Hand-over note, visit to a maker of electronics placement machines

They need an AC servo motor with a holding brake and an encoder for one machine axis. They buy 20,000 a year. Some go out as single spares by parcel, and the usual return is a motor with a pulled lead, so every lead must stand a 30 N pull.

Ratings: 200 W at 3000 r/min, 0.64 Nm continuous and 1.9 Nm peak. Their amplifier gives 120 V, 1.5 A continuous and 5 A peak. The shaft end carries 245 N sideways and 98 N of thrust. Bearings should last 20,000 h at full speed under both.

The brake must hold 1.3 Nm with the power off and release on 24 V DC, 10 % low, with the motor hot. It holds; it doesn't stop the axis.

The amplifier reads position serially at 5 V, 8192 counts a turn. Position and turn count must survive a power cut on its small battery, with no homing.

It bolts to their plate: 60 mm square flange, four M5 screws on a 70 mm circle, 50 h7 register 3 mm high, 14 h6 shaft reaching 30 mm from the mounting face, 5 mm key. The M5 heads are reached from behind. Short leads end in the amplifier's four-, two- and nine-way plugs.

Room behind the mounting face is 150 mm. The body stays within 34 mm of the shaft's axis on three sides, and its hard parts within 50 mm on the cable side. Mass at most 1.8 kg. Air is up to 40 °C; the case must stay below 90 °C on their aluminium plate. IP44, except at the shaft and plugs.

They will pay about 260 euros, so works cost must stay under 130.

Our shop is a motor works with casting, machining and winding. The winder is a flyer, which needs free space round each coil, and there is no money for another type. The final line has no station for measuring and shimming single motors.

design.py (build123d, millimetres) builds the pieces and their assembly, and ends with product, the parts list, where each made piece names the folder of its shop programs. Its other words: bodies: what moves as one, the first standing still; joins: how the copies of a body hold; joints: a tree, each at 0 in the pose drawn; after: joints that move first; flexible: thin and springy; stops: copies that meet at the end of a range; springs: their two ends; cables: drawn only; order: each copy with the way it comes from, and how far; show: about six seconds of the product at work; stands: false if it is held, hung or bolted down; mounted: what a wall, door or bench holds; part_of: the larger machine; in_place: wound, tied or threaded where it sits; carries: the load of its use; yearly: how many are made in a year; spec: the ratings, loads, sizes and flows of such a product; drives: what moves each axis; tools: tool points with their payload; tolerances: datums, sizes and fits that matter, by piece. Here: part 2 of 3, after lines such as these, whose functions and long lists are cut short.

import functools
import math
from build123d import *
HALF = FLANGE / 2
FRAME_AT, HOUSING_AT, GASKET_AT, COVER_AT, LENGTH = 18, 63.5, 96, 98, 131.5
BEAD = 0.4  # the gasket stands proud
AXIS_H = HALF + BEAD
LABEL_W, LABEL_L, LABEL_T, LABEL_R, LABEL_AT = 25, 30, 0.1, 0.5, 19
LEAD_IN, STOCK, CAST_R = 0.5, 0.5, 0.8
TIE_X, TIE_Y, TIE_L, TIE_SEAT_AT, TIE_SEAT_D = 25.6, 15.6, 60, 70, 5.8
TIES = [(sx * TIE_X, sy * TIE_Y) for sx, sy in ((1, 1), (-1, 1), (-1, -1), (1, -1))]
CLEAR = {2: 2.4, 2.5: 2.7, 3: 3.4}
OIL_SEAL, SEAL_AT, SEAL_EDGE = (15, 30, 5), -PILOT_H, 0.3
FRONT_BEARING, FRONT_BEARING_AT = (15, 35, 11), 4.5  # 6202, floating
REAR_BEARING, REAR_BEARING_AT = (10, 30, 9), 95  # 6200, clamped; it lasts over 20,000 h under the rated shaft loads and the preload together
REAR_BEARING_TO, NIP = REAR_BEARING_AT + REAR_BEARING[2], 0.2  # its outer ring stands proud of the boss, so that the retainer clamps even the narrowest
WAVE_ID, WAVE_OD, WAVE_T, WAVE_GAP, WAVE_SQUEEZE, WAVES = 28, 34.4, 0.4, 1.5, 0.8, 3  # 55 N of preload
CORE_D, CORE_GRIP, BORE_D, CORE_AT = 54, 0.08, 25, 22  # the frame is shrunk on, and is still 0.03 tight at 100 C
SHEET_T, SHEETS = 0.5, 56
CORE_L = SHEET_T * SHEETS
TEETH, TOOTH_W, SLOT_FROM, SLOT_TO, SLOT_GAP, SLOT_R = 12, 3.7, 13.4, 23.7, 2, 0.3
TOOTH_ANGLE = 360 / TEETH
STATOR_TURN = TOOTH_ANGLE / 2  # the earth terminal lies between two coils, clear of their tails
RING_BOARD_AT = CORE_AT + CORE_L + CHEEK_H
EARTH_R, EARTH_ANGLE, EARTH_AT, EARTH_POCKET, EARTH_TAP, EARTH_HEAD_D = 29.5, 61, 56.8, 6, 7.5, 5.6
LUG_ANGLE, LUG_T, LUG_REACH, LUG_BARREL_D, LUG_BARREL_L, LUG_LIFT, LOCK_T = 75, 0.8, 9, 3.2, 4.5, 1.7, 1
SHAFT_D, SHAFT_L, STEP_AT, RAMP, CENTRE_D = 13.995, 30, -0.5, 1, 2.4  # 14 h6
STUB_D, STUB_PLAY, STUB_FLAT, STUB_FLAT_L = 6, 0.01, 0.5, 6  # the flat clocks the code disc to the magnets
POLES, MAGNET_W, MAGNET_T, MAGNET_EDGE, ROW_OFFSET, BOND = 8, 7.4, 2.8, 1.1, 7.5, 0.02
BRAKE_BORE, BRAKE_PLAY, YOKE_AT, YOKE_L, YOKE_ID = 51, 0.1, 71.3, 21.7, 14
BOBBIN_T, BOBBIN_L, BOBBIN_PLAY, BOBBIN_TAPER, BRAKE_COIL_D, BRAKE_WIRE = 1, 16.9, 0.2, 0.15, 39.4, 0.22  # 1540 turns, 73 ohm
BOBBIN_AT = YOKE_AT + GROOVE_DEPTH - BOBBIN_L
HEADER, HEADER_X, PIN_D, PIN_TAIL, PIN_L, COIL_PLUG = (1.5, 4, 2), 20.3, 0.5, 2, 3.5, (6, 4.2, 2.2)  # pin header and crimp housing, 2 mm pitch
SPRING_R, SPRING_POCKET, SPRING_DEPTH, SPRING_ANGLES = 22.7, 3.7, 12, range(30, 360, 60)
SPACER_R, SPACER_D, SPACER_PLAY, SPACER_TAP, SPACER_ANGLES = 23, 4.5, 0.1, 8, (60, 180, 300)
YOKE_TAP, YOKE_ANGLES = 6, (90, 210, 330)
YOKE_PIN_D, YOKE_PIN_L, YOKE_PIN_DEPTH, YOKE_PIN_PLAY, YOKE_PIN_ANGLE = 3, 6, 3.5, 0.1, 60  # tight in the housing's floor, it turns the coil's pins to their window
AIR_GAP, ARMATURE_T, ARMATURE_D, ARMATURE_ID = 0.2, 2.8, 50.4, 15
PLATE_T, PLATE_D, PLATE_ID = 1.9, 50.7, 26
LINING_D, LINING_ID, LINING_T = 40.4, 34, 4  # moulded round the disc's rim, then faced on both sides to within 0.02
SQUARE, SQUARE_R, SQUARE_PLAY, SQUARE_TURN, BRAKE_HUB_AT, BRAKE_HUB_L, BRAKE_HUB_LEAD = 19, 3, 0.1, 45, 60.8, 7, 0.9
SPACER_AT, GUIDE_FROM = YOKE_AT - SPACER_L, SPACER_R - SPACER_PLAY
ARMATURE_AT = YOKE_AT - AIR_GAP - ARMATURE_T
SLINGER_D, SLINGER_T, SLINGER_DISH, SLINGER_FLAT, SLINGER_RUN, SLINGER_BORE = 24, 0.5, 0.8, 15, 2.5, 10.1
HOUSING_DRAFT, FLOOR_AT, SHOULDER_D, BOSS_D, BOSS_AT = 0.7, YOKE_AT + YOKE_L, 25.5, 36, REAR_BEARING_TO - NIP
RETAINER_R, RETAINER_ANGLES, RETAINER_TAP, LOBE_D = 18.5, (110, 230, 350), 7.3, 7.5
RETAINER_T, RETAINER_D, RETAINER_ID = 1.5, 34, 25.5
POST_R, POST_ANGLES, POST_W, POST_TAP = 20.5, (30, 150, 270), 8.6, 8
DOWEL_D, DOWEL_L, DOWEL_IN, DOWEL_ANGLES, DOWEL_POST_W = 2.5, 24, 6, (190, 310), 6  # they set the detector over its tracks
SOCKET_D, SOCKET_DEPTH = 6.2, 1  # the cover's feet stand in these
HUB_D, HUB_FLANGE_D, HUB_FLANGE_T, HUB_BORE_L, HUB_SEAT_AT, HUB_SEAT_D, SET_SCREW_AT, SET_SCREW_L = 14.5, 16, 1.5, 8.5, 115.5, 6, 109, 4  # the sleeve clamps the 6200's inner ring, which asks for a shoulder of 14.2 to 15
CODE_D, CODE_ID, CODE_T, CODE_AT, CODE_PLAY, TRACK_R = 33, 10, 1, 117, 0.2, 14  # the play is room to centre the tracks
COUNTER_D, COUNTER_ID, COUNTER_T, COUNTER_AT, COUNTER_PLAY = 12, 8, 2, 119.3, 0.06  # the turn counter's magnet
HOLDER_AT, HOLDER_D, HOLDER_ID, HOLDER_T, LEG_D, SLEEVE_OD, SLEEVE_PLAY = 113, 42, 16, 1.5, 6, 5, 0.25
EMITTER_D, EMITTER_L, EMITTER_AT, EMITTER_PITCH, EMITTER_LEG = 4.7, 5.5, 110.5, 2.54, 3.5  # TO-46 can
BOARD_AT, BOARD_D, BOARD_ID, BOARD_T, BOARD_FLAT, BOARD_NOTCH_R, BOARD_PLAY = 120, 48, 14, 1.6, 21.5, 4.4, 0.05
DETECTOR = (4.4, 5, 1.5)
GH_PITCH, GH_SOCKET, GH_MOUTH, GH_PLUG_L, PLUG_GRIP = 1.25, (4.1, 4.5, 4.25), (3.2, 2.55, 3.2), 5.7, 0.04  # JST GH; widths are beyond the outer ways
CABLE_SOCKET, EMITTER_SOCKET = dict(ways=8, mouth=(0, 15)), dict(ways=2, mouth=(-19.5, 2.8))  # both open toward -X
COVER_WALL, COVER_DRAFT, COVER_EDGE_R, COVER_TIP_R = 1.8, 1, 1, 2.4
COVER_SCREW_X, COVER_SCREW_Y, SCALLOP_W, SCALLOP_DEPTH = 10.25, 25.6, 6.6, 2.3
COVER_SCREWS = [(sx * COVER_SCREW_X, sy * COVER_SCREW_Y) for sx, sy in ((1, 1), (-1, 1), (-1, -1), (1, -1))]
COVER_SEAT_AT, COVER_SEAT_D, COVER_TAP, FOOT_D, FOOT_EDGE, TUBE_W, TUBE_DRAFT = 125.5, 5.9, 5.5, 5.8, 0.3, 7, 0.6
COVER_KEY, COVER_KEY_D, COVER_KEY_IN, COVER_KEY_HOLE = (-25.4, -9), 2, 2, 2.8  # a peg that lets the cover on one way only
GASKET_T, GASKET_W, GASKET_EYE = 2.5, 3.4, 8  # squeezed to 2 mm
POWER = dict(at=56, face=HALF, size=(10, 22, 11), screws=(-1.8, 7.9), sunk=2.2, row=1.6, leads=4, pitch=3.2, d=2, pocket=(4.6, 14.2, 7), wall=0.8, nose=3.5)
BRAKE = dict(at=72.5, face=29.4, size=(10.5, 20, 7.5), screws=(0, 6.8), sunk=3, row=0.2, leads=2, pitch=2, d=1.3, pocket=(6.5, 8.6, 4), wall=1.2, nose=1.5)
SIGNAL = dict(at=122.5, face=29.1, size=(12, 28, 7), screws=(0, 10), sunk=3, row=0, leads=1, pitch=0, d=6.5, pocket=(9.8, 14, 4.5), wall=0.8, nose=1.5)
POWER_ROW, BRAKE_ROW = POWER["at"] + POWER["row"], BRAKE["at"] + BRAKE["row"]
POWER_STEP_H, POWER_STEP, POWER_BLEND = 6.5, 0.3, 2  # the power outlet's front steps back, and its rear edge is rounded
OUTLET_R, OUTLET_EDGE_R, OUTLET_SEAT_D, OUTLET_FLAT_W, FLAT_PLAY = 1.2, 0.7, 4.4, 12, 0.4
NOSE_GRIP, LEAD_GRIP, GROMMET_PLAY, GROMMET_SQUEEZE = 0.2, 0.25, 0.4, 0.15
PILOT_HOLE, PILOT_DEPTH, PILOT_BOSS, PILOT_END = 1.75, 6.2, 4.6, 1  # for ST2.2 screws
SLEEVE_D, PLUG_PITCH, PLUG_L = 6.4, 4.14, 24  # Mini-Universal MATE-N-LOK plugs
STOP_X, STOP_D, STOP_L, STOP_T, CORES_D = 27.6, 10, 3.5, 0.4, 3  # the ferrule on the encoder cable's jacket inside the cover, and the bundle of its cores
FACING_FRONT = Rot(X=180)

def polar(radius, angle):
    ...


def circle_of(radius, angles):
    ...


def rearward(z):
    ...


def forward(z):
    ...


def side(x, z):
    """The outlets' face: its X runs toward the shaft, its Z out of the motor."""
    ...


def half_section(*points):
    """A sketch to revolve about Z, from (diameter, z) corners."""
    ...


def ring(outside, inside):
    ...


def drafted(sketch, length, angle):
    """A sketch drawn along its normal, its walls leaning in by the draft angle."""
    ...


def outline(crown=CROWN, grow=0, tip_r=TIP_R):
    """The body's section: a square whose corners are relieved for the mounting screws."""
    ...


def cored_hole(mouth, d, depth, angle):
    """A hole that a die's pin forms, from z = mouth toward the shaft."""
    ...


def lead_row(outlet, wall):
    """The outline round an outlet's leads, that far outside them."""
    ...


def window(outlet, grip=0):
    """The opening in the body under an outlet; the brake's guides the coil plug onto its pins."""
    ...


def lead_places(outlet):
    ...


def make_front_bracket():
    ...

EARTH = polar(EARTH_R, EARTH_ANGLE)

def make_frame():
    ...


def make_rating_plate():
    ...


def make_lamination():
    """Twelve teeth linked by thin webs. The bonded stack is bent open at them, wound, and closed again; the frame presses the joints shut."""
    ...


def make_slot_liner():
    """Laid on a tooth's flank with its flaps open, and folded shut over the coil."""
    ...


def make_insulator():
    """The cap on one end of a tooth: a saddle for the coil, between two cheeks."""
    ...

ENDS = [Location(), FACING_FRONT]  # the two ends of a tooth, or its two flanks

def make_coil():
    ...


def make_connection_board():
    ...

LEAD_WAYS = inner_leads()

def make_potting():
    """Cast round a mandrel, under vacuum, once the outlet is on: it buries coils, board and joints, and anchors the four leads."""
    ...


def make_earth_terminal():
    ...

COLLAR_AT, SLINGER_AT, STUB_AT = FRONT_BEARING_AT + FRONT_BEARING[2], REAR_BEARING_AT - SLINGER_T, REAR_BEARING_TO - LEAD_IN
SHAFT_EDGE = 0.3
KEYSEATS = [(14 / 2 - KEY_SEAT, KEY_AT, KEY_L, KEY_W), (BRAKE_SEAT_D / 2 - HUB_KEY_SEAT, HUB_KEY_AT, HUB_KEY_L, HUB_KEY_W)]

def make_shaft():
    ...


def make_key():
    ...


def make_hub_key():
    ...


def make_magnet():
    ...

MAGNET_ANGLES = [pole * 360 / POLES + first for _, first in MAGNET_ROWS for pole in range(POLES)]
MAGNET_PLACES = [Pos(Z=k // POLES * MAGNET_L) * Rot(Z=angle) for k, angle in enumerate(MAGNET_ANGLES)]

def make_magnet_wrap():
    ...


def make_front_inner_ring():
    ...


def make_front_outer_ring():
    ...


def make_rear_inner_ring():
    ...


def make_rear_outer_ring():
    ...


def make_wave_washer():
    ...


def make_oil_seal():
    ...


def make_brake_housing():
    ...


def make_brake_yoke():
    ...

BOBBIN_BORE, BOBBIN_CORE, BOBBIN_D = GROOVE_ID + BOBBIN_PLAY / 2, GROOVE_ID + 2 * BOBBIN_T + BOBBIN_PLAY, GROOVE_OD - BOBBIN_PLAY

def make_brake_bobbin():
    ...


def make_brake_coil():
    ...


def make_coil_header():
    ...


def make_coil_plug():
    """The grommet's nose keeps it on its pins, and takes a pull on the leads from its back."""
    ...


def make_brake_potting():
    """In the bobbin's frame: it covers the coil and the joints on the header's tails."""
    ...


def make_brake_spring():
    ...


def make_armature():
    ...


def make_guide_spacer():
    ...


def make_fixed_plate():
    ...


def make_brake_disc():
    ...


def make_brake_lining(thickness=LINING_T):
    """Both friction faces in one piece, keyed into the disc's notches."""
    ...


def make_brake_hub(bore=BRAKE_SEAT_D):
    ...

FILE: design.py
def slinger_line(lift, inside, outside):
    """One face of the dished slinger, as (diameter, z) corners."""
    return [(inside, lift), (SLINGER_FLAT, lift), (SLINGER_FLAT + 2 * SLINGER_RUN, lift - SLINGER_DISH), (outside, lift - SLINGER_DISH)]


def make_slinger():
    with BuildPart() as part:
        revolve(half_section(*slinger_line(0, SLINGER_BORE, SLINGER_D), *reversed(slinger_line(SLINGER_T, SLINGER_BORE, SLINGER_D))), Axis.Z)
    return part.part


def retainer_outline():
    with BuildSketch() as sketch:
        Circle(RETAINER_D / 2)
        with Locations(*circle_of(RETAINER_R, RETAINER_ANGLES)):
            Circle(LOBE_D / 2)
        fillet([v for v in sketch.vertices() if abs(math.hypot(v.X, v.Y) - RETAINER_D / 2) < 1e-6], 2)
    return sketch.sketch


def make_bearing_retainer():
    with BuildPart() as part:
        with BuildSketch():
            add(retainer_outline())
            Circle(RETAINER_ID / 2, mode=Mode.SUBTRACT)
            with Locations(*circle_of(RETAINER_R, RETAINER_ANGLES)):
                Circle(CLEAR[3] / 2, mode=Mode.SUBTRACT)
        extrude(amount=RETAINER_T)
    return part.part


# ================================================================ encoder

HUB_L, HUB_SPIGOT_D, HUB_NOSE_D = COUNTER_AT + COUNTER_T - REAR_BEARING_TO, CODE_ID - CODE_PLAY, COUNTER_ID - COUNTER_PLAY
# From the end inward: the counter magnet's seat, the spigot and the table for the code disc
HUB_STEPS = [
    (HUB_NOSE_D - 2 * SHAFT_EDGE, HUB_L), (HUB_NOSE_D, HUB_L - SHAFT_EDGE), (HUB_NOSE_D, HUB_L - COUNTER_T), (HUB_SPIGOT_D - 2 * SHAFT_EDGE, HUB_L - COUNTER_T),
    (HUB_SPIGOT_D, HUB_L - COUNTER_T - SHAFT_EDGE), (HUB_SPIGOT_D, CODE_AT - REAR_BEARING_TO), (HUB_FLANGE_D, CODE_AT - REAR_BEARING_TO)]


def make_disc_hub():
    neck, seat, edge = CODE_AT - HUB_FLANGE_T - REAR_BEARING_TO, HUB_SEAT_AT - REAR_BEARING_TO, SHAFT_EDGE
    with BuildPart() as part:
        revolve(half_section(
            (STUB_D + 2 * edge, 0), (HUB_D, 0), (HUB_D, neck), (HUB_FLANGE_D, neck), *reversed(HUB_STEPS), (HUB_SEAT_D, HUB_L), (HUB_SEAT_D, seat),
            (CLEAR[3], seat), (CLEAR[3], HUB_BORE_L), (STUB_D, HUB_BORE_L), (STUB_D, edge)), Axis.Z)
        with Locations(Plane((0, HUB_D / 2, SET_SCREW_AT - REAR_BEARING_TO), z_dir=(0, 1, 0))):
            Hole(3 / 2, HUB_D / 2)
    return part.part


def make_counter_magnet():
    with BuildPart() as part:
        extrude(ring(COUNTER_D, COUNTER_ID), amount=COUNTER_T)
    return part.part


def make_code_disc():
    with BuildPart() as part:
        extrude(ring(CODE_D, CODE_ID), amount=CODE_T)
    return part.part


def make_optics_holder():
    top, foot = BOARD_AT - HOLDER_AT, HOLDER_AT - BOSS_AT
    nest_top, nest_foot = EMITTER_AT + EMITTER_L - 0.5 - HOLDER_AT, HOLDER_AT - EMITTER_AT
    posts = circle_of(POST_R, POST_ANGLES)
    with BuildPart() as part:
        # Floor and dust ring
        revolve(half_section(
            (HOLDER_ID, 0), (HOLDER_D, 0), (HOLDER_D - 0.25, top), (HOLDER_D - 2.45, top), (HOLDER_D - 2.7, HOLDER_T), (HOLDER_ID + 0.1, HOLDER_T)), Axis.Z)
        # Posts for the board, and legs
        for plane, length, lean in ((rearward(0), top, 1), (forward(0), foot, 1.5)):
            with BuildSketch(plane):
                with Locations(*[plane.to_local_coords(Vector(p)) for p in posts]):
                    Circle(LEG_D / 2)
            extrude(amount=length, taper=lean)
        with Locations(*posts):
            Cone(CLEAR[2.5] / 2, CLEAR[2.5] / 2 + 0.1, top, align=(Align.CENTER, Align.CENTER, Align.MIN), mode=Mode.SUBTRACT)
            Cone(CLEAR[2.5] / 2 + 0.15, CLEAR[2.5] / 2, foot, align=(Align.CENTER, Align.CENTER, Align.MAX), mode=Mode.SUBTRACT)
        # Sleeves that slide down the dowels
        with Locations(*circle_of(POST_R, DOWEL_ANGLES)):
            bore = (DOWEL_D + SLEEVE_PLAY) / 2
            Cone(SLEEVE_OD / 2, SLEEVE_OD / 2 - 0.1, top, align=(Align.CENTER, Align.CENTER, Align.MIN))
            Cone(bore, bore + 0.1, top, align=(Align.CENTER, Align.CENTER, Align.MIN), mode=Mode.SUBTRACT)
        # Nest for the emitter
        with Locations((-TRACK_R, 0, -nest_foot)):
            Cylinder(EMITTER_D / 2 + 1.2, nest_foot + nest_top, align=(Align.CENTER, Align.CENTER, Align.MIN))
            Cylinder(EMITTER_D / 2 + 0.025, nest_foot + nest_top, align=(Align.CENTER, Align.CENTER, Align.MIN), mode=Mode.SUBTRACT)
    return part.part


def make_emitter():
    with BuildPart() as part:
        with BuildSketch():
            Circle(EMITTER_D / 2)
        extrude(amount=EMITTER_L)
        fillet(part.edges().sort_by(Axis.Z)[-1], 1.2)
        with BuildSketch():
            Circle(5.4 / 2)
        extrude(amount=-0.4)
        with BuildSketch():
            with GridLocations(0, EMITTER_PITCH, 1, 2):
                Circle(0.45 / 2)
        extrude(amount=-EMITTER_LEG)
    return part.part


def encoder_outline(margin=0):
    """Flat where the cable comes in, and notched for the cover's tubes."""
    with BuildSketch() as sketch:
        Circle(BOARD_D / 2 - margin)
        with Locations((BOARD_FLAT - margin, 0)):
            Rectangle(BOARD_D, BOARD_D, align=(Align.MIN, Align.CENTER), mode=Mode.SUBTRACT)
        with Locations(*COVER_SCREWS):
            Circle(BOARD_NOTCH_R + margin, mode=Mode.SUBTRACT)
    return sketch.sketch


def make_encoder_board():
    with BuildPart() as part:
        with BuildSketch():
            add(encoder_outline())
            with Locations(*circle_of(POST_R, POST_ANGLES)):
                Circle(CLEAR[2.5] / 2, mode=Mode.SUBTRACT)
            with Locations(*circle_of(POST_R, DOWEL_ANGLES)):
                Circle((DOWEL_D + BOARD_PLAY) / 2, mode=Mode.SUBTRACT)
            Circle(BOARD_ID / 2, mode=Mode.SUBTRACT)
        extrude(amount=BOARD_T)
    return part.part


def make_detector():
    with BuildPart() as part:
        Box(*DETECTOR, align=(Align.CENTER, Align.CENTER, Align.MAX))
    return part.part


def gh_size(size, ways):
    return size[0], size[1] + (ways - 1) * GH_PITCH, size[2]


def gh_socket(ways):
    """Its mouth is at the origin and opens toward -X."""
    with BuildPart() as part:
        Box(*gh_size(GH_SOCKET, ways), align=(Align.MIN, Align.CENTER, Align.CENTER))
        Box(*gh_size(GH_MOUTH, ways), align=(Align.MIN, Align.CENTER, Align.CENTER), mode=Mode.SUBTRACT)
    return part.part


def gh_plug(ways):
    _, wide, high = gh_size(GH_MOUTH, ways)
    with BuildPart() as part:
        Box(GH_PLUG_L, wide + PLUG_GRIP, high + PLUG_GRIP, align=(Align.MAX, Align.CENTER, Align.CENTER))
        chamfer(part.faces().sort_by(Axis.X)[-1].edges(), 0.3)
    return part.part


def make_board_socket():
    return gh_socket(CABLE_SOCKET["ways"])


def make_board_plug():
    return gh_plug(CABLE_SOCKET["ways"])


def make_emitter_socket():
    return gh_socket(EMITTER_SOCKET["ways"])


def make_emitter_plug():
    return gh_plug(EMITTER_SOCKET["ways"])


# ================================================================ cover and outlets


def make_gasket():
    with BuildPart() as part:
        extrude(outline(0, BEAD, COVER_TIP_R), amount=GASKET_T)
        fillet(part.edges().filter_by(Plane.XY), 0.5)
        with BuildSketch():
            add(outline(0, BEAD - GASKET_W, 1))
            with Locations(*COVER_SCREWS):
                Circle(GASKET_EYE / 2, mode=Mode.SUBTRACT)
                Circle(FOOT_D / 2 + 0.05)
        extrude(amount=GASKET_T, mode=Mode.SUBTRACT)
    return part.part


@functools.cache
def cover_room():
    seat, ceiling, outlet = COVER_SEAT_AT - COVER_AT, LENGTH - COVER_WALL - COVER_AT, SIGNAL["at"] - COVER_AT
    with BuildPart() as room:
        add(drafted(outline(0, -COVER_WALL, 1.2), ceiling, COVER_DRAFT))
        # Tubes for the screws, which press the gasket's eyes and are wider round the heads
        for start, width in ((0, TUBE_W), (seat - COVER_WALL, COVER_SEAT_D + 2.8)):
            with BuildSketch(forward(ceiling)):
                with Locations(*[(x, y + math.copysign(3, y)) for x, y in COVER_SCREWS]):
                    SlotCenterToCenter(6, width + 2 * (ceiling - start) * math.tan(math.radians(TUBE_DRAFT)), rotation=90)
            extrude(amount=ceiling - start, taper=TUBE_DRAFT, mode=Mode.SUBTRACT)
        # The rib that carries the key
        with BuildSketch(forward(ceiling)):
            with Locations((COVER_KEY[0] - 3, -COVER_KEY[1])):
                SlotCenterToCenter(6, COVER_KEY_D + 0.1 + 2 * ceiling * math.tan(math.radians(TUBE_DRAFT)))
        extrude(amount=ceiling, taper=TUBE_DRAFT, mode=Mode.SUBTRACT)
        # Bosses for the outlet's screws
        with BuildSketch(forward(ceiling)):
            with Locations(*[(SIGNAL["face"] - PILOT_DEPTH - PILOT_END, sy * SIGNAL["screws"][1]) for sy in (1, -1)]):
                RectangleRounded(10, PILOT_BOSS, 0.8, align=(Align.MIN, Align.CENTER))
        extrude(amount=ceiling - outlet + PILOT_BOSS / 2, taper=COVER_DRAFT, mode=Mode.SUBTRACT)
    return room.part


def make_cover():
    height, seat, foot = LENGTH - COVER_AT, COVER_SEAT_AT - COVER_AT, COVER_AT - GASKET_AT + SOCKET_DEPTH
    outlet, waist = SIGNAL["at"] - COVER_AT, seat / 2
    with BuildPart() as part:
        add(drafted(outline(0, 0, COVER_TIP_R), height, COVER_DRAFT))
        fillet(part.faces().sort_by(Axis.Z)[-1].edges(), COVER_EDGE_R)
        add(cover_room(), mode=Mode.SUBTRACT)
        # Feet and key
        for places, d, length in ((COVER_SCREWS, FOOT_D, foot), ([COVER_KEY], COVER_KEY_D, COVER_AT - GASKET_AT + COVER_KEY_IN)):
            with BuildSketch():
                with Locations(*places):
                    Circle(d / 2)
            extrude(amount=-length, taper=TUBE_DRAFT)
            chamfer(part.edges().group_by(Axis.Z)[0], FOOT_EDGE)
        # Screw holes, seats, and the scallops in the back edge
        with BuildPart(mode=Mode.PRIVATE) as hole:
            revolve(half_section(
                (0, -foot), (CLEAR[3] + 0.2, -foot), (CLEAR[3] - 0.15, waist), (CLEAR[3] + 0.2, seat), (COVER_SEAT_D, seat), (COVER_SEAT_D + 0.2, height), (0, height)), Axis.Z)
        with Locations(*COVER_SCREWS):
            add(hole.part, mode=Mode.SUBTRACT)
        with BuildSketch(rearward(height - SCALLOP_DEPTH)):
            with Locations(*[(x, y + math.copysign(3, y)) for x, y in COVER_SCREWS]):
                SlotCenterToCenter(6, SCALLOP_W, rotation=90)
        extrude(amount=SCALLOP_DEPTH, mode=Mode.SUBTRACT)
        # Flat, cable hole and pilot holes for the encoder outlet
        flat = side(SIGNAL["face"], outlet)
        with BuildSketch(flat):
            Rectangle(SIGNAL["size"][0] + FLAT_PLAY, SIGNAL["size"][1] + FLAT_PLAY)
        extrude(amount=1, mode=Mode.SUBTRACT)
        extrude(flat * window(SIGNAL), amount=-3, mode=Mode.SUBTRACT)
        with Locations(flat), GridLocations(0, 2 * SIGNAL["screws"][1], 1, 2):
            Hole(PILOT_HOLE / 2, PILOT_DEPTH)
    return part.part


def grommet_pocket(outlet, play=0):
    length, width, _ = outlet["pocket"]
    with BuildSketch() as sketch:
        RectangleRounded(length - play, width - play, 2)
    return sketch.sketch


def outlet_block(outlet):
    """Z points out of the motor and X toward the encoder."""
    length, width, height = outlet["size"]
    depth, (along, across) = outlet["pocket"][2], outlet["screws"]
    with BuildPart() as part:
        with BuildSketch():
            RectangleRounded(length, width, OUTLET_R)
        extrude(amount=height, taper=1)
        fillet(part.faces().sort_by(Axis.Z)[-1].edges(), OUTLET_EDGE_R)
        add(drafted(Pos(outlet["row"], 0) * grommet_pocket(outlet), depth, 1), mode=Mode.SUBTRACT)
        add(drafted(forward(height) * Pos(outlet["row"], 0) * lead_row(outlet, 0.35), height - depth, 1), mode=Mode.SUBTRACT)
        with Locations((along, across, height), (along, -across, height)):
            Hole(OUTLET_SEAT_D / 2, outlet["sunk"])
        with Locations((along, across), (along, -across)), Locations(FACING_FRONT):
            add(cored_hole(0, CLEAR[2] + 0.2, height, 0.7), mode=Mode.SUBTRACT)
    return part.part


def grommet(outlet):
    height = round(outlet["pocket"][2] * (1 + GROMMET_SQUEEZE), 1)
    with BuildPart() as part:
        add(drafted(grommet_pocket(outlet, GROMMET_PLAY), height, 1))
        # The nose is squeezed into the window
        extrude(window(outlet, NOSE_GRIP), amount=-outlet["nose"])
        chamfer(part.faces().sort_by(Axis.Z)[0].edges(), 2 * NOSE_GRIP)
        with Locations(*[(0, y, height) for y in lead_places(outlet)]):
            Hole((outlet["d"] - LEAD_GRIP) / 2, height + outlet["nose"])
    return part.part


def make_power_outlet():
    length, width, height = POWER["size"]
    with BuildPart() as part:
        add(outlet_block(POWER))
        with BuildSketch(Plane.XZ) as profile:
            front = POWER_STEP - length / 2
            Polygon((-length, 0), (length / 2, 0), (length / 2, height + 0.1), (front + 0.2, height + 0.1), (front + 0.1, POWER_STEP_H), (-length, POWER_STEP_H), align=None)
            fillet(profile.vertices().sort_by_distance((length, height, 0))[0], POWER_BLEND + 0.1)
        extrude(amount=width, both=True, mode=Mode.INTERSECT)
    return part.part


def make_brake_outlet():
    return outlet_block(BRAKE)


def make_encoder_outlet():
    return outlet_block(SIGNAL)


def make_power_grommet():
    return grommet(POWER)


def make_brake_grommet():
    return grommet(BRAKE)


def make_encoder_grommet():
    return grommet(SIGNAL)


# ================================================================ screws, plugs and tie


def screw(d, length, head_d, head_h, key=None, point=None):
    """With a key, a socket cap screw; without, a pan head with a cross recess."""
    with BuildPart() as part:
        Cylinder(head_d / 2, head_h, align=(Align.CENTER, Align.CENTER, Align.MIN))
        fillet(part.edges().sort_by(Axis.Z)[-1], head_h * (0.1 if key else 0.5))
        tip, run = point or (0.76 * d, 0.12 * d)
        revolve(half_section((0, 0), (d, 0), (d, run - length), (tip, -length), (0, -length)), Axis.Z)
        with BuildSketch(rearward(head_h)):
            if key:
                RegularPolygon(key / 2, 6, major_radius=False)
            else:
                with PolarLocations(0, 2, angular_range=180):
                    Rectangle(0.5 * head_d, 0.12 * head_d)
        extrude(amount=-0.55 * head_h, mode=Mode.SUBTRACT)
    return part.part


def make_tie_screw():
    return screw(3, TIE_L, 5.5, 3, key=2.5)


def make_earth_screw():
    return screw(3, 8, EARTH_HEAD_D, 2.4)


def make_lock_washer():
    with BuildPart() as part:
        extrude(ring(5.6, 3.1), amount=LOCK_T)
    return part.part


def make_spacer_screw():
    with BuildPart() as part:
        add(screw(2.5, 16, 4.7, 1.4, key=1.5))
        revolve(half_section((4.7, 0.2), (4.3, 0.6), (3.3, 1.1), (1.9, 1.4), (5, 1.4), (5, 0.2)), Axis.Z, mode=Mode.SUBTRACT)
    return part.part


def make_set_screw():
    with BuildPart() as part:
        revolve(half_section((0, 0), (3, 0), (3, 0.35 - SET_SCREW_L), (2.3, -SET_SCREW_L), (0, -SET_SCREW_L)), Axis.Z)
        with BuildSketch():
            RegularPolygon(1.5 / 2, 6, major_radius=False)
        extrude(amount=-1.5, mode=Mode.SUBTRACT)
    return part.part


def dowel(d, length):
    with BuildPart() as part:
        Cylinder(d / 2, length, align=(Align.CENTER, Align.CENTER, Align.MIN))
        chamfer(part.edges().filter_by(GeomType.CIRCLE), d / 10)
    return part.part


def make_yoke_dowel():
    return dowel(YOKE_PIN_D, YOKE_PIN_L)


def make_encoder_dowel():
    return dowel(DOWEL_D, DOWEL_L)


def make_yoke_screw():
    return screw(3, 8, 5.5, 3, key=2.5)


def make_retainer_screw():
    return screw(3, 8, 5.6, 2.4)


def make_hub_screw():
    return screw(3, 10, 5.5, 3, key=2.5)


def make_board_screw():
    return screw(2.5, 25, 5, 2.1)


def make_cover_screw():
    return screw(3, 35, 5.6, 2.4)


def make_power_outlet_screw():
    return screw(2, 12, 3.8, 2, key=1.5)


def make_brake_outlet_screw():
    return screw(2, 8, 3.8, 2, key=1.5)


def make_encoder_outlet_screw():
    return screw(2.2, 9.5, 4.2, 1.8, point=(0.4, 1.8))


def plug_size(ways):
    return ways * PLUG_PITCH + 1.5


def plug(columns, rows):
    """A keyed plug that lies on z = 0; its leads enter at x = 0."""
    wide, high = plug_size(columns), plug_size(rows)
    with BuildPart() as part:
        Box(PLUG_L * 0.6, wide, high, align=(Align.MIN, Align.CENTER, Align.MIN))
        with BuildSketch(Plane.YZ.offset(PLUG_L * 0.6)):
            with Locations((0, high / 2)), GridLocations(PLUG_PITCH, PLUG_PITCH, columns, rows) as silos:
                Circle(1.8)
            with Locations(silos.local_locations[0]):
                Rectangle(3.6, 3.6)
            with Locations(*silos.local_locations):
                Circle(1.1, mode=Mode.SUBTRACT)
        extrude(amount=PLUG_L * 0.4)
        # Latch
        with BuildSketch(Plane.XZ):
            Polygon((9, high), (11.5, high), (11.5, high + 1.6), (19, high + 1.6), (19, high + 0.7), (21.5, high + 2.8), (3, high + 2.8), (3, high + 1.6), (9, high + 1.6), align=None)
        extrude(amount=1.7, both=True)
    return part.part


def make_power_plug():
    return plug(2, 2)


def make_brake_plug():
    return plug(1, 2)


def make_encoder_plug():
    return plug(3, 3)


TIE_LOOP = 7.9


def make_cable_tie():
    with BuildPart() as part:
        with BuildSketch(Plane.YZ):
            Circle(TIE_LOOP / 2 + 0.6)
            with Locations((0, -TIE_LOOP / 2)):
                Rectangle(3.6, 3, align=(Align.CENTER, Align.MAX))
            Circle(TIE_LOOP / 2, mode=Mode.SUBTRACT)
        extrude(amount=1.8 / 2, both=True)
    return part.part


def make_cable_stop():
    """Crimped on the jacket; its flange takes a pull on the cable into the cover's wall."""
    with BuildPart() as part:
        extrude(Plane.YZ * ring(STOP_D, SIGNAL["d"]), amount=-STOP_T)
        extrude(Plane.YZ * ring(SIGNAL["d"] + 2 * STOP_T, SIGNAL["d"]), amount=-STOP_L)
    return part.part


# ================================================================ places

MOTOR = Location((0, 0, AXIS_H), (-90, 0, 0))


def at(z, x=0, y=0):
    return MOTOR * Pos(x, y, z)


def in_stator(z):
    return at(z) * Rot(Z=STATOR_TURN)


def spot(x, y, z):
    """A point of the motor in the product's frame."""
    return [x, z, AXIS_H - y]


def on_outlet(outlet, along=0, across=0, up=0):
    return MOTOR * Location(Plane((outlet["face"] + up, across, outlet["at"] + along), x_dir=(0, 0, 1), z_dir=(1, 0, 0)))


def outlet_screws(outlet):
    along, across = outlet["screws"]
    return [on_outlet(outlet, along, sy * across, outlet["size"][2] - outlet["sunk"]) for sy in (1, -1)]


def in_socket(socket, depth=0):
    """The middle of a socket's mouth, or that far inside it."""
    x, y = socket["mouth"]
    return x + depth, y, BOARD_AT + BOARD_T + GH_SOCKET[2] / 2


TOOTH_PLACES = [in_stator(CORE_AT + CORE_L / 2) * Rot(Z=k * TOOTH_ANGLE) for k in range(TEETH)]
KEY_PLACES = [at(start + length / 2, 0, floor) * Location(Plane.ZX) for floor, start, length, _ in KEYSEATS]
LINED_DISC = at(SPACER_AT + LINING_T / 2) * Rot(Z=SQUARE_TURN)
POWER_PLUG_XY, BRAKE_PLUG_XY, ENCODER_PLUG_XY, TIE_PLACE = (230, 62), (230, 26), (230, 44), (80, 58.2, 32)

if __name__ == "__main__":
    lamination, insulator, coil, magnet = make_lamination(), make_insulator(), make_coil(), make_magnet()
    liner, spring, spacer, encoder_dowel = make_slot_liner(), make_brake_spring(), make_guide_spacer(), make_encoder_dowel()
    tie_screw, spacer_screw, yoke_screw, retainer_screw = make_tie_screw(), make_spacer_screw(), make_yoke_screw(), make_retainer_screw()
    board_screw, cover_screw = make_board_screw(), make_cover_screw()
    power_screw, brake_screw, signal_screw = make_power_outlet_screw(), make_brake_outlet_screw(), make_encoder_outlet_screw()
    assembly = Compound(children=[
        at(0) * make_front_bracket(),  # Front bracket-1
        at(SEAL_AT) * make_oil_seal(),  # Oil seal-1
        at(FRONT_BEARING_AT - WAVE_GAP - WAVE_SQUEEZE / 2) * make_wave_washer(),  # Wave washer-1
        at(FRONT_BEARING_AT) * make_front_outer_ring(),  # Front outer ring-1
        at(FRONT_BEARING_AT) * make_front_inner_ring(),  # Front inner ring-1
        at(FRAME_AT) * make_frame(),  # Frame-1
        Pos(0, LABEL_AT + LABEL_L / 2, AXIS_H + HALF) * make_rating_plate(),  # Rating plate-1
        *[in_stator(CORE_AT + k * SHEET_T) * lamination for k in range(SHEETS)],  # Lamination
        *[tooth * flank * liner for flank in ENDS for tooth in TOOTH_PLACES],  # Slot liner
        *[tooth * end * Pos(Z=CORE_L / 2) * insulator for end in ENDS for tooth in TOOTH_PLACES],  # Insulator
        *[tooth * coil for tooth in TOOTH_PLACES],  # Stator coil
        at(0) * make_potting(),  # Potting-1
        in_stator(RING_BOARD_AT) * make_connection_board(),  # Connection board-1
        at(EARTH_AT, *EARTH) * Rot(Z=LUG_ANGLE) * make_earth_terminal(),  # Earth terminal-1
        at(EARTH_AT + LUG_T, *EARTH) * make_lock_washer(),  # Lock washer-1
        at(EARTH_AT + LUG_T + LOCK_T, *EARTH) * make_earth_screw(),  # Earth screw-1
        at(0) * make_shaft(),  # Shaft-1
        KEY_PLACES[0] * make_key(),  # Key-1
        KEY_PLACES[1] * make_hub_key(),  # Hub key-1

        *[at(CORE_AT) * place * magnet for place in MAGNET_PLACES],  # Magnet
        at(CORE_AT) * make_magnet_wrap(),  # Magnet wrap-1
        at(BRAKE_HUB_AT) * Rot(Z=SQUARE_TURN) * make_brake_hub(),  # Brake hub-1
        at(HOUSING_AT) * make_brake_housing(),  # Brake housing-1
        at(YOKE_AT) * make_brake_yoke(),  # Brake yoke-1
        at(GASKET_AT - YOKE_PIN_L, *polar(SPRING_R, YOKE_PIN_ANGLE)) * make_yoke_dowel(),  # Yoke dowel-1
        at(BOBBIN_AT) * make_brake_bobbin(),  # Brake bobbin-1
        at(BOBBIN_AT + BOBBIN_T) * make_brake_coil(),  # Brake coil-1
        at(BOBBIN_AT) * make_brake_potting(),  # Brake potting-1
        at(BRAKE_ROW, HEADER_X) * make_coil_header(),  # Coil header-1
        at(BRAKE_ROW, HEADER_X + HEADER[0]) * make_coil_plug(),  # Coil plug-1
        *[at(YOKE_AT - AIR_GAP, *p) * spring for p in circle_of(SPRING_R, SPRING_ANGLES)],  # Brake spring
        at(ARMATURE_AT) * make_armature(),  # Armature-1
        *[at(SPACER_AT, *p) * spacer for p in circle_of(SPACER_R, SPACER_ANGLES)],  # Guide spacer
        LINED_DISC * make_brake_disc(),  # Brake disc-1
        LINED_DISC * make_brake_lining(),  # Brake lining-1
        at(SPACER_AT - PLATE_T) * make_fixed_plate(),  # Fixed plate-1
        *[at(SPACER_AT - PLATE_T, *p) * FACING_FRONT * spacer_screw for p in circle_of(SPACER_R, SPACER_ANGLES)],  # Spacer screw
        *[at(GASKET_AT, *p) * yoke_screw for p in circle_of(SPRING_R, YOKE_ANGLES)],  # Yoke screw
        *[at(TIE_SEAT_AT, *p) * tie_screw for p in TIES],  # Tie screw
        at(SLINGER_AT) * make_slinger(),  # Slinger-1
        at(REAR_BEARING_AT) * make_rear_outer_ring(),  # Rear outer ring-1
        at(REAR_BEARING_AT) * make_rear_inner_ring(),  # Rear inner ring-1
        at(REAR_BEARING_TO) * make_bearing_retainer(),  # Bearing retainer-1
        *[at(REAR_BEARING_TO + RETAINER_T, *p) * retainer_screw for p in circle_of(RETAINER_R, RETAINER_ANGLES)],  # Retainer screw
        *[at(BOSS_AT - DOWEL_IN, *p) * encoder_dowel for p in circle_of(POST_R, DOWEL_ANGLES)],  # Encoder dowel
        at(HOLDER_AT) * make_optics_holder(),  # Optics holder-1
        at(EMITTER_AT, -TRACK_R) * make_emitter(),  # Emitter-1
        at(REAR_BEARING_TO) * make_disc_hub(),  # Disc hub-1
        at(CODE_AT) * make_code_disc(),  # Code disc-1
        at(COUNTER_AT) * make_counter_magnet(),  # Counter magnet-1
        at(HUB_SEAT_AT) * make_hub_screw(),  # Hub screw-1
        at(SET_SCREW_AT, 0, STUB_D / 2 - STUB_FLAT + SET_SCREW_L) * Location(Plane.ZX) * make_set_screw(),  # Set screw-1
        at(BOARD_AT) * make_encoder_board(),  # Encoder board-1
        at(BOARD_AT, -TRACK_R) * make_detector(),  # Detector-1
        MOTOR * Pos(in_socket(CABLE_SOCKET)) * make_board_socket(),  # Board socket-1
        MOTOR * Pos(in_socket(CABLE_SOCKET, GH_MOUTH[0])) * make_board_plug(),  # Board plug-1
        MOTOR * Pos(in_socket(EMITTER_SOCKET)) * make_emitter_socket(),  # Emitter socket-1
        MOTOR * Pos(in_socket(EMITTER_SOCKET, GH_MOUTH[0])) * make_emitter_plug(),  # Emitter plug-1
        *[at(BOARD_AT + BOARD_T, *p) * board_screw for p in circle_of(POST_R, POST_ANGLES)],  # Board screw
        at(GASKET_AT) * make_gasket(),  # Gasket-1
        at(COVER_AT) * make_cover(),  # Cover-1
        *[at(COVER_SEAT_AT, *p) * cover_screw for p in COVER_SCREWS],  # Cover screw
        on_outlet(POWER, POWER["row"]) * make_power_grommet(),  # Power grommet-1
        on_outlet(POWER) * make_power_outlet(),  # Power outlet-1
        *[place * power_screw for place in outlet_screws(POWER)],  # Power outlet screw
        on_outlet(BRAKE, BRAKE["row"]) * make_brake_grommet(),  # Brake grommet-1
        on_outlet(BRAKE) * make_brake_outlet(),  # Brake outlet-1
        *[place * brake_screw for place in outlet_screws(BRAKE)],  # Brake outlet screw
        on_outlet(SIGNAL) * make_encoder_grommet(),  # Encoder grommet-1
        on_outlet(SIGNAL) * make_encoder_outlet(),  # Encoder outlet-1
        *[place * signal_screw for place in outlet_screws(SIGNAL)],  # Encoder outlet screw
        at(SIGNAL["at"], STOP_X) * make_cable_stop(),  # Cable stop-1
        Pos(*TIE_PLACE) * make_cable_tie(),  # Cable tie-1
        Pos(*POWER_PLUG_XY) * make_power_plug(),  # Power plug-1
        Pos(*BRAKE_PLUG_XY) * make_brake_plug(),  # Brake plug-1
        Pos(*ENCODER_PLUG_XY) * make_encoder_plug(),  # Encoder plug-1
    ])


def heading(angle, rise=0):
    """A direction across the motor, at that angle from X."""
    x, y = polar(1, angle)
    return [x, rise, -y]


def lead(d, finish, *points):
    return {"d": d, "finish": finish, "through": [["stator", list(p), list(way)] for p, way in points]}


OUT, IN, FRONT, REAR, ABOVE, BELOW = [1, 0, 0], [-1, 0, 0], [0, -1, 0], [0, 1, 0], [0, 0, 1], [0, 0, -1]
JACKET_X = STOP_X - STOP_L - LEAD_IN
SLEEVE = [((53.5, 58.2, 32), OUT), ((TIE_PLACE[0], 58.6, 31.5), (1, 0, -0.06)), ((122, 57.6, 26.5), (1, -0.03, -0.2)), ((175, 60, 11), (1, 0.06, -0.25)), ((212, POWER_PLUG_XY[1], plug_size(2) / 2), OUT)]


def power_lead(finish, way, dy, dz):
    """From its terminal through the resin and the grommet, along the sleeve and into the plug."""
    inside = [(spot(*(edge @ 0)), [(edge % 0).X, (edge % 0).Z, -(edge % 0).Y]) for edge in LEAD_WAYS[way].order_edges()]
    through = [(spot(x, lead_places(POWER)[way], POWER_ROW), OUT) for x in (HALF, HALF + POWER["size"][2])]
    sleeved = [((x, v + 1.1 * dy, z + 1.1 * dz), along) for (x, v, z), along in SLEEVE]
    pin = (POWER_PLUG_XY[0], POWER_PLUG_XY[1] + dy * PLUG_PITCH / 2, plug_size(2) / 2 + dz * PLUG_PITCH / 2)
    return lead(POWER["d"], finish, *inside, *through, *sleeved, (pin, OUT))


def brake_lead(way):
    y, (x, v) = lead_places(BRAKE)[way], BRAKE_PLUG_XY
    apart = 1 - 2 * way
    return lead(
        BRAKE["d"], "black plastic",
        (spot(HEADER_X + HEADER[0] + PIN_L, y, BRAKE_ROW), OUT), (spot(BRAKE["face"] + BRAKE["size"][2], y, BRAKE_ROW), OUT),
        ((47, 71.4, 27.6 + 0.7 * apart), (1, -0.25, -0.1)), ((59, 66.4 + 0.7 * apart, 30.4), (1, -0.6, 0.5)), ((69, 59.4 + 0.7 * apart, 35.9), (1, -0.5, 0.05)),
        ((TIE_PLACE[0], 56.2 + 0.6 * apart, 34.4 + 0.4 * apart), (1, -0.15, -0.2)), ((119, 49.7 + 1.2 * apart, 24.6 + 0.4 * apart), (1, -0.2, -0.28)),
        ((175, 33 + apart, 9 + apart), (1, -0.25, -0.2)), ((x, v, plug_size(2) / 2 + apart * PLUG_PITCH / 2), OUT))


def coil_end(way):
    """The brake winding's start or finish, through the bobbin's slot to a tail of the header."""
    y, radius = lead_places(BRAKE)[way], (BOBBIN_CORE / 2, BRAKE_COIL_D / 2 - 2)[way] + PIN_D
    return lead(BRAKE_WIRE, "copper", (spot(radius, y, BOBBIN_AT + BOBBIN_T), heading(0, -1)), (spot(HEADER_X - PIN_TAIL / 2, y, BRAKE_ROW), OUT))


def emitter_lead(finish, sign):
    """From a leg of the emitter, round the board's edge and into its plug."""
    (x, y, z), foot, edge, bend = in_socket(EMITTER_SOCKET, GH_MOUTH[0] - GH_PLUG_L), EMITTER_AT - EMITTER_LEG + 0.4, -BOARD_D / 2 - 1.2, 3.2
    y += sign * GH_PITCH / 2
    return lead(
        0.8, finish, (spot(-TRACK_R - 0.2, sign * EMITTER_PITCH / 2, foot), IN), (spot(edge + bend, y, foot), IN),
        (spot(edge, y, foot + bend), REAR), (spot(edge, y, z - bend), REAR), (spot(x, y, z), OUT))


def service_loop():
    """The encoder cable's cores lie in a loop over the board: the cover lifts 50 mm with the plug in."""
    high = LENGTH - COVER_WALL - CORES_D
    return lead(
        CORES_D, "grey plastic", (spot(JACKET_X, 0, SIGNAL["at"] + 1.3), heading(180, 0.2)), (spot(13, -4.5, high), heading(215)), (spot(0, -9.5, high), heading(180)),
        (spot(-9.5, -2.5, high), heading(110)), (spot(-11.5, 6, high - 0.5), heading(90, -0.15)), (spot(*in_socket(CABLE_SOCKET, GH_MOUTH[0] - GH_PLUG_L)), OUT))


def copies(name, count):
    return [f"{name}-{k + 1}" for k in range(count)]


def made(name, material, finish):
    return {name: {"folder": name.lower().replace(" ", "_"), "material": material, "finish": finish}}


def band(d, z, lower, upper):
    """The limits of a round face that is drawn at d, counted from its nominal size."""
    return {"at": [d / 2, 0, z], "size": [round(round(d) + limit - d, 3) for limit in (lower, upper)]}


def put(names, way, travel):
    return {"put": [names] if isinstance(names, str) else names, "from": way, "travel": travel}


SHEET_NAMES, COILS, MAGNETS, SPRINGS = copies("Lamination", SHEETS), copies("Stator coil", TEETH), copies("Magnet", 2 * POLES), copies("Brake spring", len(SPRING_ANGLES))
LINERS, CAPS, DOWELS = copies("Slot liner", 2 * TEETH), copies("Insulator", 2 * TEETH), copies("Encoder dowel", len(DOWEL_ANGLES))
ROTOR = [
    "Shaft-1", "Key-1", *MAGNETS, "Magnet wrap-1", "Hub key-1", "Brake hub-1", "Brake disc-1", "Brake lining-1", "Front inner ring-1", "Rear inner ring-1", "Slinger-1",
    "Disc hub-1", "Code disc-1", "Counter magnet-1", "Hub screw-1", "Set screw-1",
]

LOCKED = [
    ("Hub screw", 1, "Shaft-1"), ("Set screw", 1, "Disc hub-1"), ("Tie screw", 4, "Front bracket-1"), ("Spacer screw", 3, "Brake yoke-1"), ("Yoke screw", 3, "Brake yoke-1"), ("Retainer screw", 3, "Brake housing-1"),
    ("Board screw", 3, "Brake housing-1"), ("Cover screw", 4, "Brake housing-1"), ("Power outlet screw", 2, "Frame-1"), ("Brake outlet screw", 2, "Brake housing-1"),
]

product = {
    "name": "AC servo motor with brake, 200 W",
    "yearly": 20000,
    "pieces": {
        **made("Front bracket", "aluminium A380", "aluminium"),
        **made("Frame", "aluminium 6063-T6", "#383a39 paint"),
        **made("Rating plate", "PET", "white plastic"),
        **made("Lamination", "electrical steel M400-50A", "steel"),
        **made("Slot liner", "PET", "white plastic"),
        **made("Insulator", "PA6-GF30", "#e8e0c8 plastic"),
        **made("Connection board", "FR4", "green plastic"),
        **made("Shaft", "steel C45", "steel"),
        **made("Brake hub", "sintered steel", "steel"),
        **made("Brake housing", "aluminium A380", "#111218 paint"),
        **made("Brake yoke", "mild steel S235", "blackened steel"),
        **made("Brake bobbin", "PA6-GF30", "#e8e0c8 plastic"),
        **made("Brake spring", "spring steel", "steel"),
        **made("Armature", "steel DC01", "blackened steel"),
        **made("Guide spacer", "cold-heading steel C10C", "blackened steel"),
        **made("Fixed plate", "steel DC01", "blackened steel"),
        **made("Brake disc", "steel C45", "blackened steel"),
        **made("Brake lining", "bakelite", "#5a4630 plastic"),  # a phenolic holding-brake compound with a static friction of 0.35 to 0.45 on steel
        **made("Slinger", "steel DC01", "zinc steel"),
        **made("Bearing retainer", "steel DC01", "zinc steel"),
        **made("Disc hub", "aluminium 6061-T6", "aluminium"),
        **made("Optics holder", "PPS-GF40", "black plastic"),
        **made("Encoder board", "FR4", "green plastic"),
        **made("Gasket", "rubber NBR", "black rubber"),
        **made("Cover", "PBT-GF30 V0", "#171923 plastic"),
        **made("Power outlet", "PBT-GF30 V0", "#1c1d20 plastic"),
        **made("Brake outlet", "PBT-GF30 V0", "#1c1d20 plastic"),
        **made("Encoder outlet", "PBT-GF30 V0", "#1c1d20 plastic"),
        **made("Power grommet", "rubber NBR", "black rubber"),
        **made("Brake grommet", "rubber NBR", "black rubber"),
        **made("Encoder grommet", "rubber NBR", "black rubber"),
        "Stator coil": {"bought": "enamelled copper wire 0.45 mm, class F, 96 turns wound in place", "material": "copper", "finish": "copper", "grams": 11},
        "Brake coil": {"bought": "enamelled copper wire 0.22 mm, 1540 turns wound in place: 24 V 7.9 W", "material": "copper", "finish": "copper", "grams": 55},
        "Potting": {"bought": "thermally conductive epoxy potting resin", "material": "epoxy resin", "finish": "#2b2622 plastic", "grams": 25},
        "Brake potting": {"bought": "epoxy potting resin", "material": "epoxy resin", "finish": "#2b2622 plastic", "grams": 2},
        "Magnet": {"bought": "NdFeB N48SH loaf magnet 7.4 x 14 x 2.8", "material": "NdFeB", "finish": "nickel", "grams": 1.8},
        "Counter magnet": {"bought": "bonded NdFeB ring magnet 12 x 8 x 2, magnetised across", "material": "NdFeB", "finish": "blackened steel", "grams": 0.8},
        "Magnet wrap": {"bought": "glass-fibre banding tape with epoxy resin, wound in place", "material": "glass-fibre tape", "finish": "#cdbf8f plastic", "grams": 3},
        "Front inner ring": {"bought": "BEARING 6202"},
        "Front outer ring": {"bought": "BEARING 6202"},
        "Rear inner ring": {"bought": "BEARING 6200"},
        "Rear outer ring": {"bought": "BEARING 6200"},
        "Wave washer": {"bought": "bearing preload wave washer 28 x 34.4 x 0.4, 2.3 high", "material": "spring steel", "finish": "blackened steel", "grams": 1, "flexible": True},
        "Oil seal": {"bought": "rotary shaft seal 15 x 30 x 5", "material": "rubber NBR", "finish": "black rubber", "grams": 3},
        "Key": {"bought": "parallel key DIN 6885 A 5 x 5 x 20", "material": "steel C45", "finish": "steel", "grams": 3.7},
        "Hub key": {"bought": "parallel key DIN 6885 A 3 x 3 x 6", "material": "steel C45", "finish": "steel", "grams": 0.4},
        "Earth terminal": {"bought": "crimp ring terminal M3, 0.5 to 1 mm2", "material": "copper", "finish": "tin", "grams": 0.5},
        "Code disc": {"bought": "chrome-on-glass absolute code disc 33 x 10 x 1, 13 bit", "material": "glass", "finish": "clear", "grams": 2},
        "Emitter": {"bought": "infrared LED 850 nm 20 mA, TO-46 with lens", "material": "steel", "finish": "nickel", "grams": 0.3},
        "Detector": {"bought": "absolute encoder photodiode array IC, 5 V, TSSOP-14", "material": "epoxy", "finish": "black plastic", "grams": 0.1},
        "Board socket": {"bought": "JST GH socket SM08B-GHS-TB", "material": "PA6", "finish": "#e8e0c8 plastic", "grams": 0.4},
        "Board plug": {"bought": "JST GH plug GHR-08V-S", "material": "PBT-GF30", "finish": "white plastic", "grams": 0.3},
        "Emitter socket": {"bought": "JST GH socket SM02B-GHS-TB", "material": "PA6", "finish": "#e8e0c8 plastic", "grams": 0.2},
        "Emitter plug": {"bought": "JST GH plug GHR-02V-S", "material": "PBT-GF30", "finish": "white plastic", "grams": 0.1},
        "Coil header": {"bought": "pin header, 2 ways, 2 mm pitch, 2 A", "material": "PA6", "finish": "black plastic", "grams": 0.1},
        "Coil plug": {"bought": "crimp socket plug, 2 ways, 2 mm pitch, 2 A", "material": "PA6", "finish": "black plastic", "grams": 0.1},
        "Power plug": {"bought": "Mini-Universal MATE-N-LOK plug, 4 ways, 600 V 9 A", "material": "PA6", "finish": "#efeadb plastic", "grams": 2.5},
        "Brake plug": {"bought": "Mini-Universal MATE-N-LOK plug, 2 ways, 600 V 9 A", "material": "PA6", "finish": "#efeadb plastic", "grams": 1.4},
        "Encoder plug": {"bought": "Mini-Universal MATE-N-LOK plug, 9 ways", "material": "PA6", "finish": "#efeadb plastic", "grams": 5},
        "Cable tie": {"bought": "cable tie 1.8 x 70", "material": "PA6", "finish": "black plastic", "grams": 0.1},
        "Cable stop": {"bought": "flanged crimp ferrule for 6.5 mm cable", "material": "brass C260", "finish": "tin", "grams": 0.4},
        "Yoke dowel": {"bought": f"ISO2338 {YOKE_PIN_D}x{YOKE_PIN_L}"},
        "Encoder dowel": {"bought": f"ISO2338 {DOWEL_D}x{DOWEL_L}"},
        "Set screw": {"bought": f"ISO4026 M3x{SET_SCREW_L}"},
        "Tie screw": {"bought": f"ISO4762 M3x{TIE_L}"},
        "Lock washer": {"bought": "spring lock washer DIN 7980 M3", "material": "spring steel", "finish": "zinc steel", "grams": 0.1},
        "Earth screw": {"bought": "ISO7045 M3x8"},
        "Spacer screw": {"bought": "ISO7380 M2.5x16"},
        "Yoke screw": {"bought": "ISO4762 M3x8"},
        "Retainer screw": {"bought": "ISO7045 M3x8"},
        "Hub screw": {"bought": "ISO4762 M3x10"},
        "Board screw": {"bought": "ISO7045 M2.5x25"},
        "Cover screw": {"bought": "ISO7045 M3x35"},
        "Power outlet screw": {"bought": "ISO4762 M2x12"},
        "Brake outlet screw": {"bought": "ISO4762 M2x8"},
        "Encoder outlet screw": {"bought": "TAPPING 2.2x9.5"},
    },
    # The lined disc turns with the rotor, but floats along its hub
    "bodies": {"stator": ["Front bracket-1"], "rotor": ROTOR, "armature": ["Armature-1"]},
    "joins": [
        ["Oil seal-1", "Front bracket-1", "press"],
        ["Rating plate-1", "Frame-1", "glue"],
        *[[a, b, "glue"] for a, b in zip(SHEET_NAMES, SHEET_NAMES[1:])],
        *[[name, "Frame-1", "press"] for name in SHEET_NAMES],
        *[[name, "Potting-1", "glue"] for name in ("Frame-1", *LINERS, *CAPS, *COILS)],  # cast round them
        *[[name, "Connection board-1", "solder"] for name in COILS],
        *[[name, "Shaft-1", "press"] for name in ("Key-1", "Hub key-1", "Brake hub-1", "Front inner ring-1", "Rear inner ring-1")],
        *[[name, "Shaft-1", "glue"] for name in MAGNETS],
        *[[name, "Magnet wrap-1", "glue"] for name in MAGNETS],
        ["Brake lining-1", "Brake disc-1", "overmould"],
        ["Brake coil-1", "Brake bobbin-1", "linked"],
        ["Brake coil-1", "Coil header-1", "solder"],
        ["Coil header-1", "Brake bobbin-1", "glue"],
        *[[name, "Brake potting-1", "glue"] for name in ("Brake yoke-1", "Brake bobbin-1", "Brake coil-1")],
        ["Coil plug-1", "Coil header-1", "press"],
        *[[name, "Brake housing-1", "press"] for name in ("Yoke dowel-1", *DOWELS)],
        *[[name, "Disc hub-1", "glue"] for name in ("Code disc-1", "Counter magnet-1")],
        ["Emitter-1", "Optics holder-1", "glue"],
        *[[name, "Encoder board-1", "solder"] for name in ("Detector-1", "Board socket-1", "Emitter socket-1")],
        *[[f"{name} plug-1", f"{name} socket-1", "press"] for name in ("Board", "Emitter")],
        # Thread-locker, which also seals the outlets' threads
        *[[name, piece, "glue"] for kind, count, piece in LOCKED for name in copies(kind, count)],
    ],
    "joints": [
        {"name": "brake", "type": "slide", "on": "stator", "moves": "armature", "at": spot(0, 0, ARMATURE_AT), "axis": REAR, "range": [0, AIR_GAP]},
        {"name": "shaft", "type": "hinge", "on": "stator", "moves": "rotor", "at": spot(0, 0, 0), "axis": FRONT, "after": {"brake": AIR_GAP}},
    ],
    "stops": [
        {"joint": "brake", "at": 0, "between": ["Armature-1", "Brake lining-1"]},
        {"joint": "brake", "at": AIR_GAP, "between": ["Armature-1", "Brake yoke-1"]},
    ],
    "springs": [
        {"copy": name, "from": ["stator", spot(*p, YOKE_AT + SPRING_DEPTH)], "to": ["armature", spot(*p, YOKE_AT - AIR_GAP)]}
        for name, p in zip(SPRINGS, circle_of(SPRING_R, SPRING_ANGLES))
    ],
    "drives": [
        {"joint": "shaft", "by": ["Stator coil-1", "Magnet-1"], "rated": 0.64, "peak": 1.9, "speed": 18000, "brake": True},
    ],
    "tools": [{"on": "Shaft-1", "at": spot(0, 0, -SHAFT_L), "payload_kg": 25}],
    # Motor rail: 3 x 120 V AC, 1.5 A (5 A peak) from the servo amplifier's U, V, W, by the red, white and black
    #   0.5 mm2 leads of the power plug to the connection board and the twelve coils in star; green is the frame's earth.
    #   The motor has no fuse: the amplifier trips on overcurrent and overload.
    # Brake rail: 24 V DC, 0.33 A from a supply of its own, through the amplifier's brake relay and the stop button,
    #   by the two black leads of the brake plug to the coil plug and the brake coil. The stop button also drops the amplifier's contactor.
    # Encoder rail: 5 V DC, 0.1 A from the amplifier's encoder input, with two RS-422 pairs, by the shielded cable and the board plug
    #   to the encoder board, which carries the detector and feeds the emitter (15 mA) by the emitter plug.
    # Backup rail: 3.6 V, 10 uA from the amplifier's battery, by the same cable. It feeds only the sleeping controller and the two
    #   magnetic switches that count turns beside the counter magnet; a capacitor bridges two hours with the cable off.
    "cables": [
        power_lead("white plastic", 0, -1, 1),
        power_lead("black plastic", 1, 1, 1),
        power_lead("red plastic", 2, -1, -1),
        power_lead("green plastic", 3, 1, -1),
        lead(SLEEVE_D, "black rubber", *SLEEVE),
        brake_lead(0),
        brake_lead(1),
        coil_end(0),
        coil_end(1),
        lead(
            SIGNAL["d"], "black rubber",
            (spot(JACKET_X, 0, SIGNAL["at"]), OUT), (spot(SIGNAL["face"] + SIGNAL["size"][2], 0, SIGNAL["at"]), OUT),
            ((50.6, 115.6, 25.2), (0.56, -0.71, -0.42)), ((60, 99.5, 19.5), (0.5, -0.85, -0.17)), ((70.5, 84, 17), (0.62, -0.77, -0.13)), ((99, 63.4, 13), (0.94, -0.33, -0.12)),
            ((126, 54.6, 9), (0.96, -0.26, -0.1)), ((180, 45, 6), (1, -0.06, 0)), ((*ENCODER_PLUG_XY, plug_size(3) / 2), OUT)),
        service_loop(),
        emitter_lead("red plastic", 1),
        emitter_lead("black plastic", -1),
    ],
    "order": [
        {"group": "core", "steps": [
            {"put": SHEET_NAMES[:1]},
            *[put(name, REAR, 5) for name in SHEET_NAMES[1:]],
            put(CAPS[:TEETH], REAR, 6),
            put(CAPS[TEETH:], FRONT, 6),
            # Liners and coils go on with the core bent open, so that each tooth stands free for the flyer; it is drawn closed
            put(LINERS[:TEETH], REAR, 40),
            put(LINERS[TEETH:], REAR, 40),
            {"put": COILS, "in_place": "wound"},
            put("Connection board-1", REAR, 6),
        ]},
        {"group": "stator", "steps": [
            {"put": ["Frame-1"]},
            put("@core", REAR, 55),  # with the frame at 175 C, and the tab in its groove
            put("Earth terminal-1", REAR, 12),
            put("Lock washer-1", REAR, 12),
            put("Earth screw-1", REAR, 18),
            # The outlet and its screws close the window and the threads before the resin goes in
            put("Power grommet-1", OUT, 8),
            put("Power outlet-1", OUT, 14),
            put(copies("Power outlet screw", 2), OUT, 18),
            {"put": ["Potting-1"], "in_place": "poured"},
        ]},
        # The magnets are bonded unmagnetised; the finished rotor is balanced to G2.5 on its two lands, then magnetised
        {"group": "rotor", "steps": [
            {"put": ["Shaft-1"]},
            *[put(name, heading(angle), 8) for name, angle in zip(MAGNETS, MAGNET_ANGLES)],
            {"put": ["Magnet wrap-1"], "in_place": "wound"},
            put("Hub key-1", BELOW, 8),
            put("Brake hub-1", REAR, 54),
        ]},
        {"group": "winding", "steps": [{"put": ["Brake bobbin-1"]}, {"put": ["Brake coil-1"], "in_place": "wound"}, put("Coil header-1", FRONT, 6)]},
        {"group": "lined disc", "steps": [{"put": ["Brake disc-1"]}, put("Brake lining-1", REAR, 6)]},
        {"group": "brake", "steps": [
            {"put": ["Brake yoke-1"]},
            put("@winding", FRONT, 22),
            {"put": ["Brake potting-1"], "in_place": "poured"},
            put(SPRINGS, FRONT, 16),
            put("Armature-1", FRONT, 6),
            put(copies("Guide spacer", 3), FRONT, 10),
            put("@lined disc", FRONT, 10),  # centred and squared on a mandrel until the springs clamp it
            put("Fixed plate-1", FRONT, 6),
            put(copies("Spacer screw", 3), FRONT, 20),
        ]},
        {"group": "rear end", "steps": [
            {"put": ["Brake housing-1"]},
            put("Yoke dowel-1", REAR, 8),
            put("@brake", FRONT, 38),
            put(copies("Yoke screw", 3), REAR, 16),
            put("Coil plug-1", OUT, 12),
            put("@rotor", FRONT, 56),  # the hub enters the disc in plain view, turned to it by the keyseat
            put("Slinger-1", REAR, 22),
            put(["Rear inner ring-1", "Rear outer ring-1"], REAR, 20),
            put("Bearing retainer-1", REAR, 12),
            put(copies("Retainer screw", 3), REAR, 16),
            put(DOWELS, REAR, 10),
        ]},
        {"group": "optics", "steps": [{"put": ["Optics holder-1"]}, put("Emitter-1", FRONT, 16)]},
        # On a mandrel like the shaft's stub, the glass is turned to the set screw, and its tracks are centred to 0.005 under a microscope before the glue is cured
        {"group": "code wheel", "steps": [{"put": ["Disc hub-1"]}, put("Code disc-1", REAR, 8), put("Counter magnet-1", REAR, 5)]},
        {"group": "reader", "steps": [{"put": ["Encoder board-1"]}, put("Detector-1", FRONT, 5), put(["Board socket-1", "Emitter socket-1"], REAR, 5)]},
        {"group": "lid", "steps": [
            {"put": ["Cover-1"]},
            put("Encoder grommet-1", OUT, 8),
            put("Encoder outlet-1", OUT, 14),
            put(copies("Encoder outlet screw", 2), OUT, 18),
            put("Cable stop-1", IN, 8),
        ]},
        {"put": ["Front bracket-1"]},
        put("Wave washer-1", REAR, 20),
        put(["Front inner ring-1", "Front outer ring-1"], REAR, 20),
        put("@stator", REAR, 10),
        # Between centres, so that the magnets can't pull the rotor to the bore; a sleeve through the seal's bore backs the inner ring
        put("@rear end", REAR, 98),
        put(copies("Tie screw", 4), REAR, 104),
        put("@optics", REAR, 22),
        put("@code wheel", REAR, 22),
        put("Set screw-1", BELOW, 30),
        put("Hub screw-1", REAR, 20),
        put("@reader", REAR, 6),
        put(copies("Board screw", 3), REAR, 32),
        put("Emitter plug-1", IN, 8),
        put("Gasket-1", REAR, 34),
        # Plugged in with the cover held off; DC through U and V then locks the rotor, and the commutation zero is stored in the controller
        put("Board plug-1", IN, 5),
        put("@lid", REAR, 40),
        put(copies("Cover screw", 4), REAR, 45),
        put("Brake grommet-1", OUT, 8),
        put("Brake outlet-1", OUT, 14),
        put(copies("Brake outlet screw", 2), OUT, 18),
        put("Oil seal-1", FRONT, 38),
        put("Key-1", BELOW, 8),
        put("Rating plate-1", ABOVE, 5),
        put(["Power plug-1", "Brake plug-1", "Encoder plug-1"], OUT, 10),
        {"put": ["Cable tie-1"], "in_place": "tied"},
    ],
    "show": [
        {"move": {"brake": AIR_GAP}, "seconds": 0.4},
        {"move": {"shaft": 900}, "seconds": 2.2},
        {"move": {"shaft": 810}, "seconds": 0.6},
        {"move": {"shaft": 720}, "seconds": 0.6},
        {"move": {"shaft": 0}, "seconds": 1.8},
        {"move": {"brake": 0}, "seconds": 0.4},
    ],
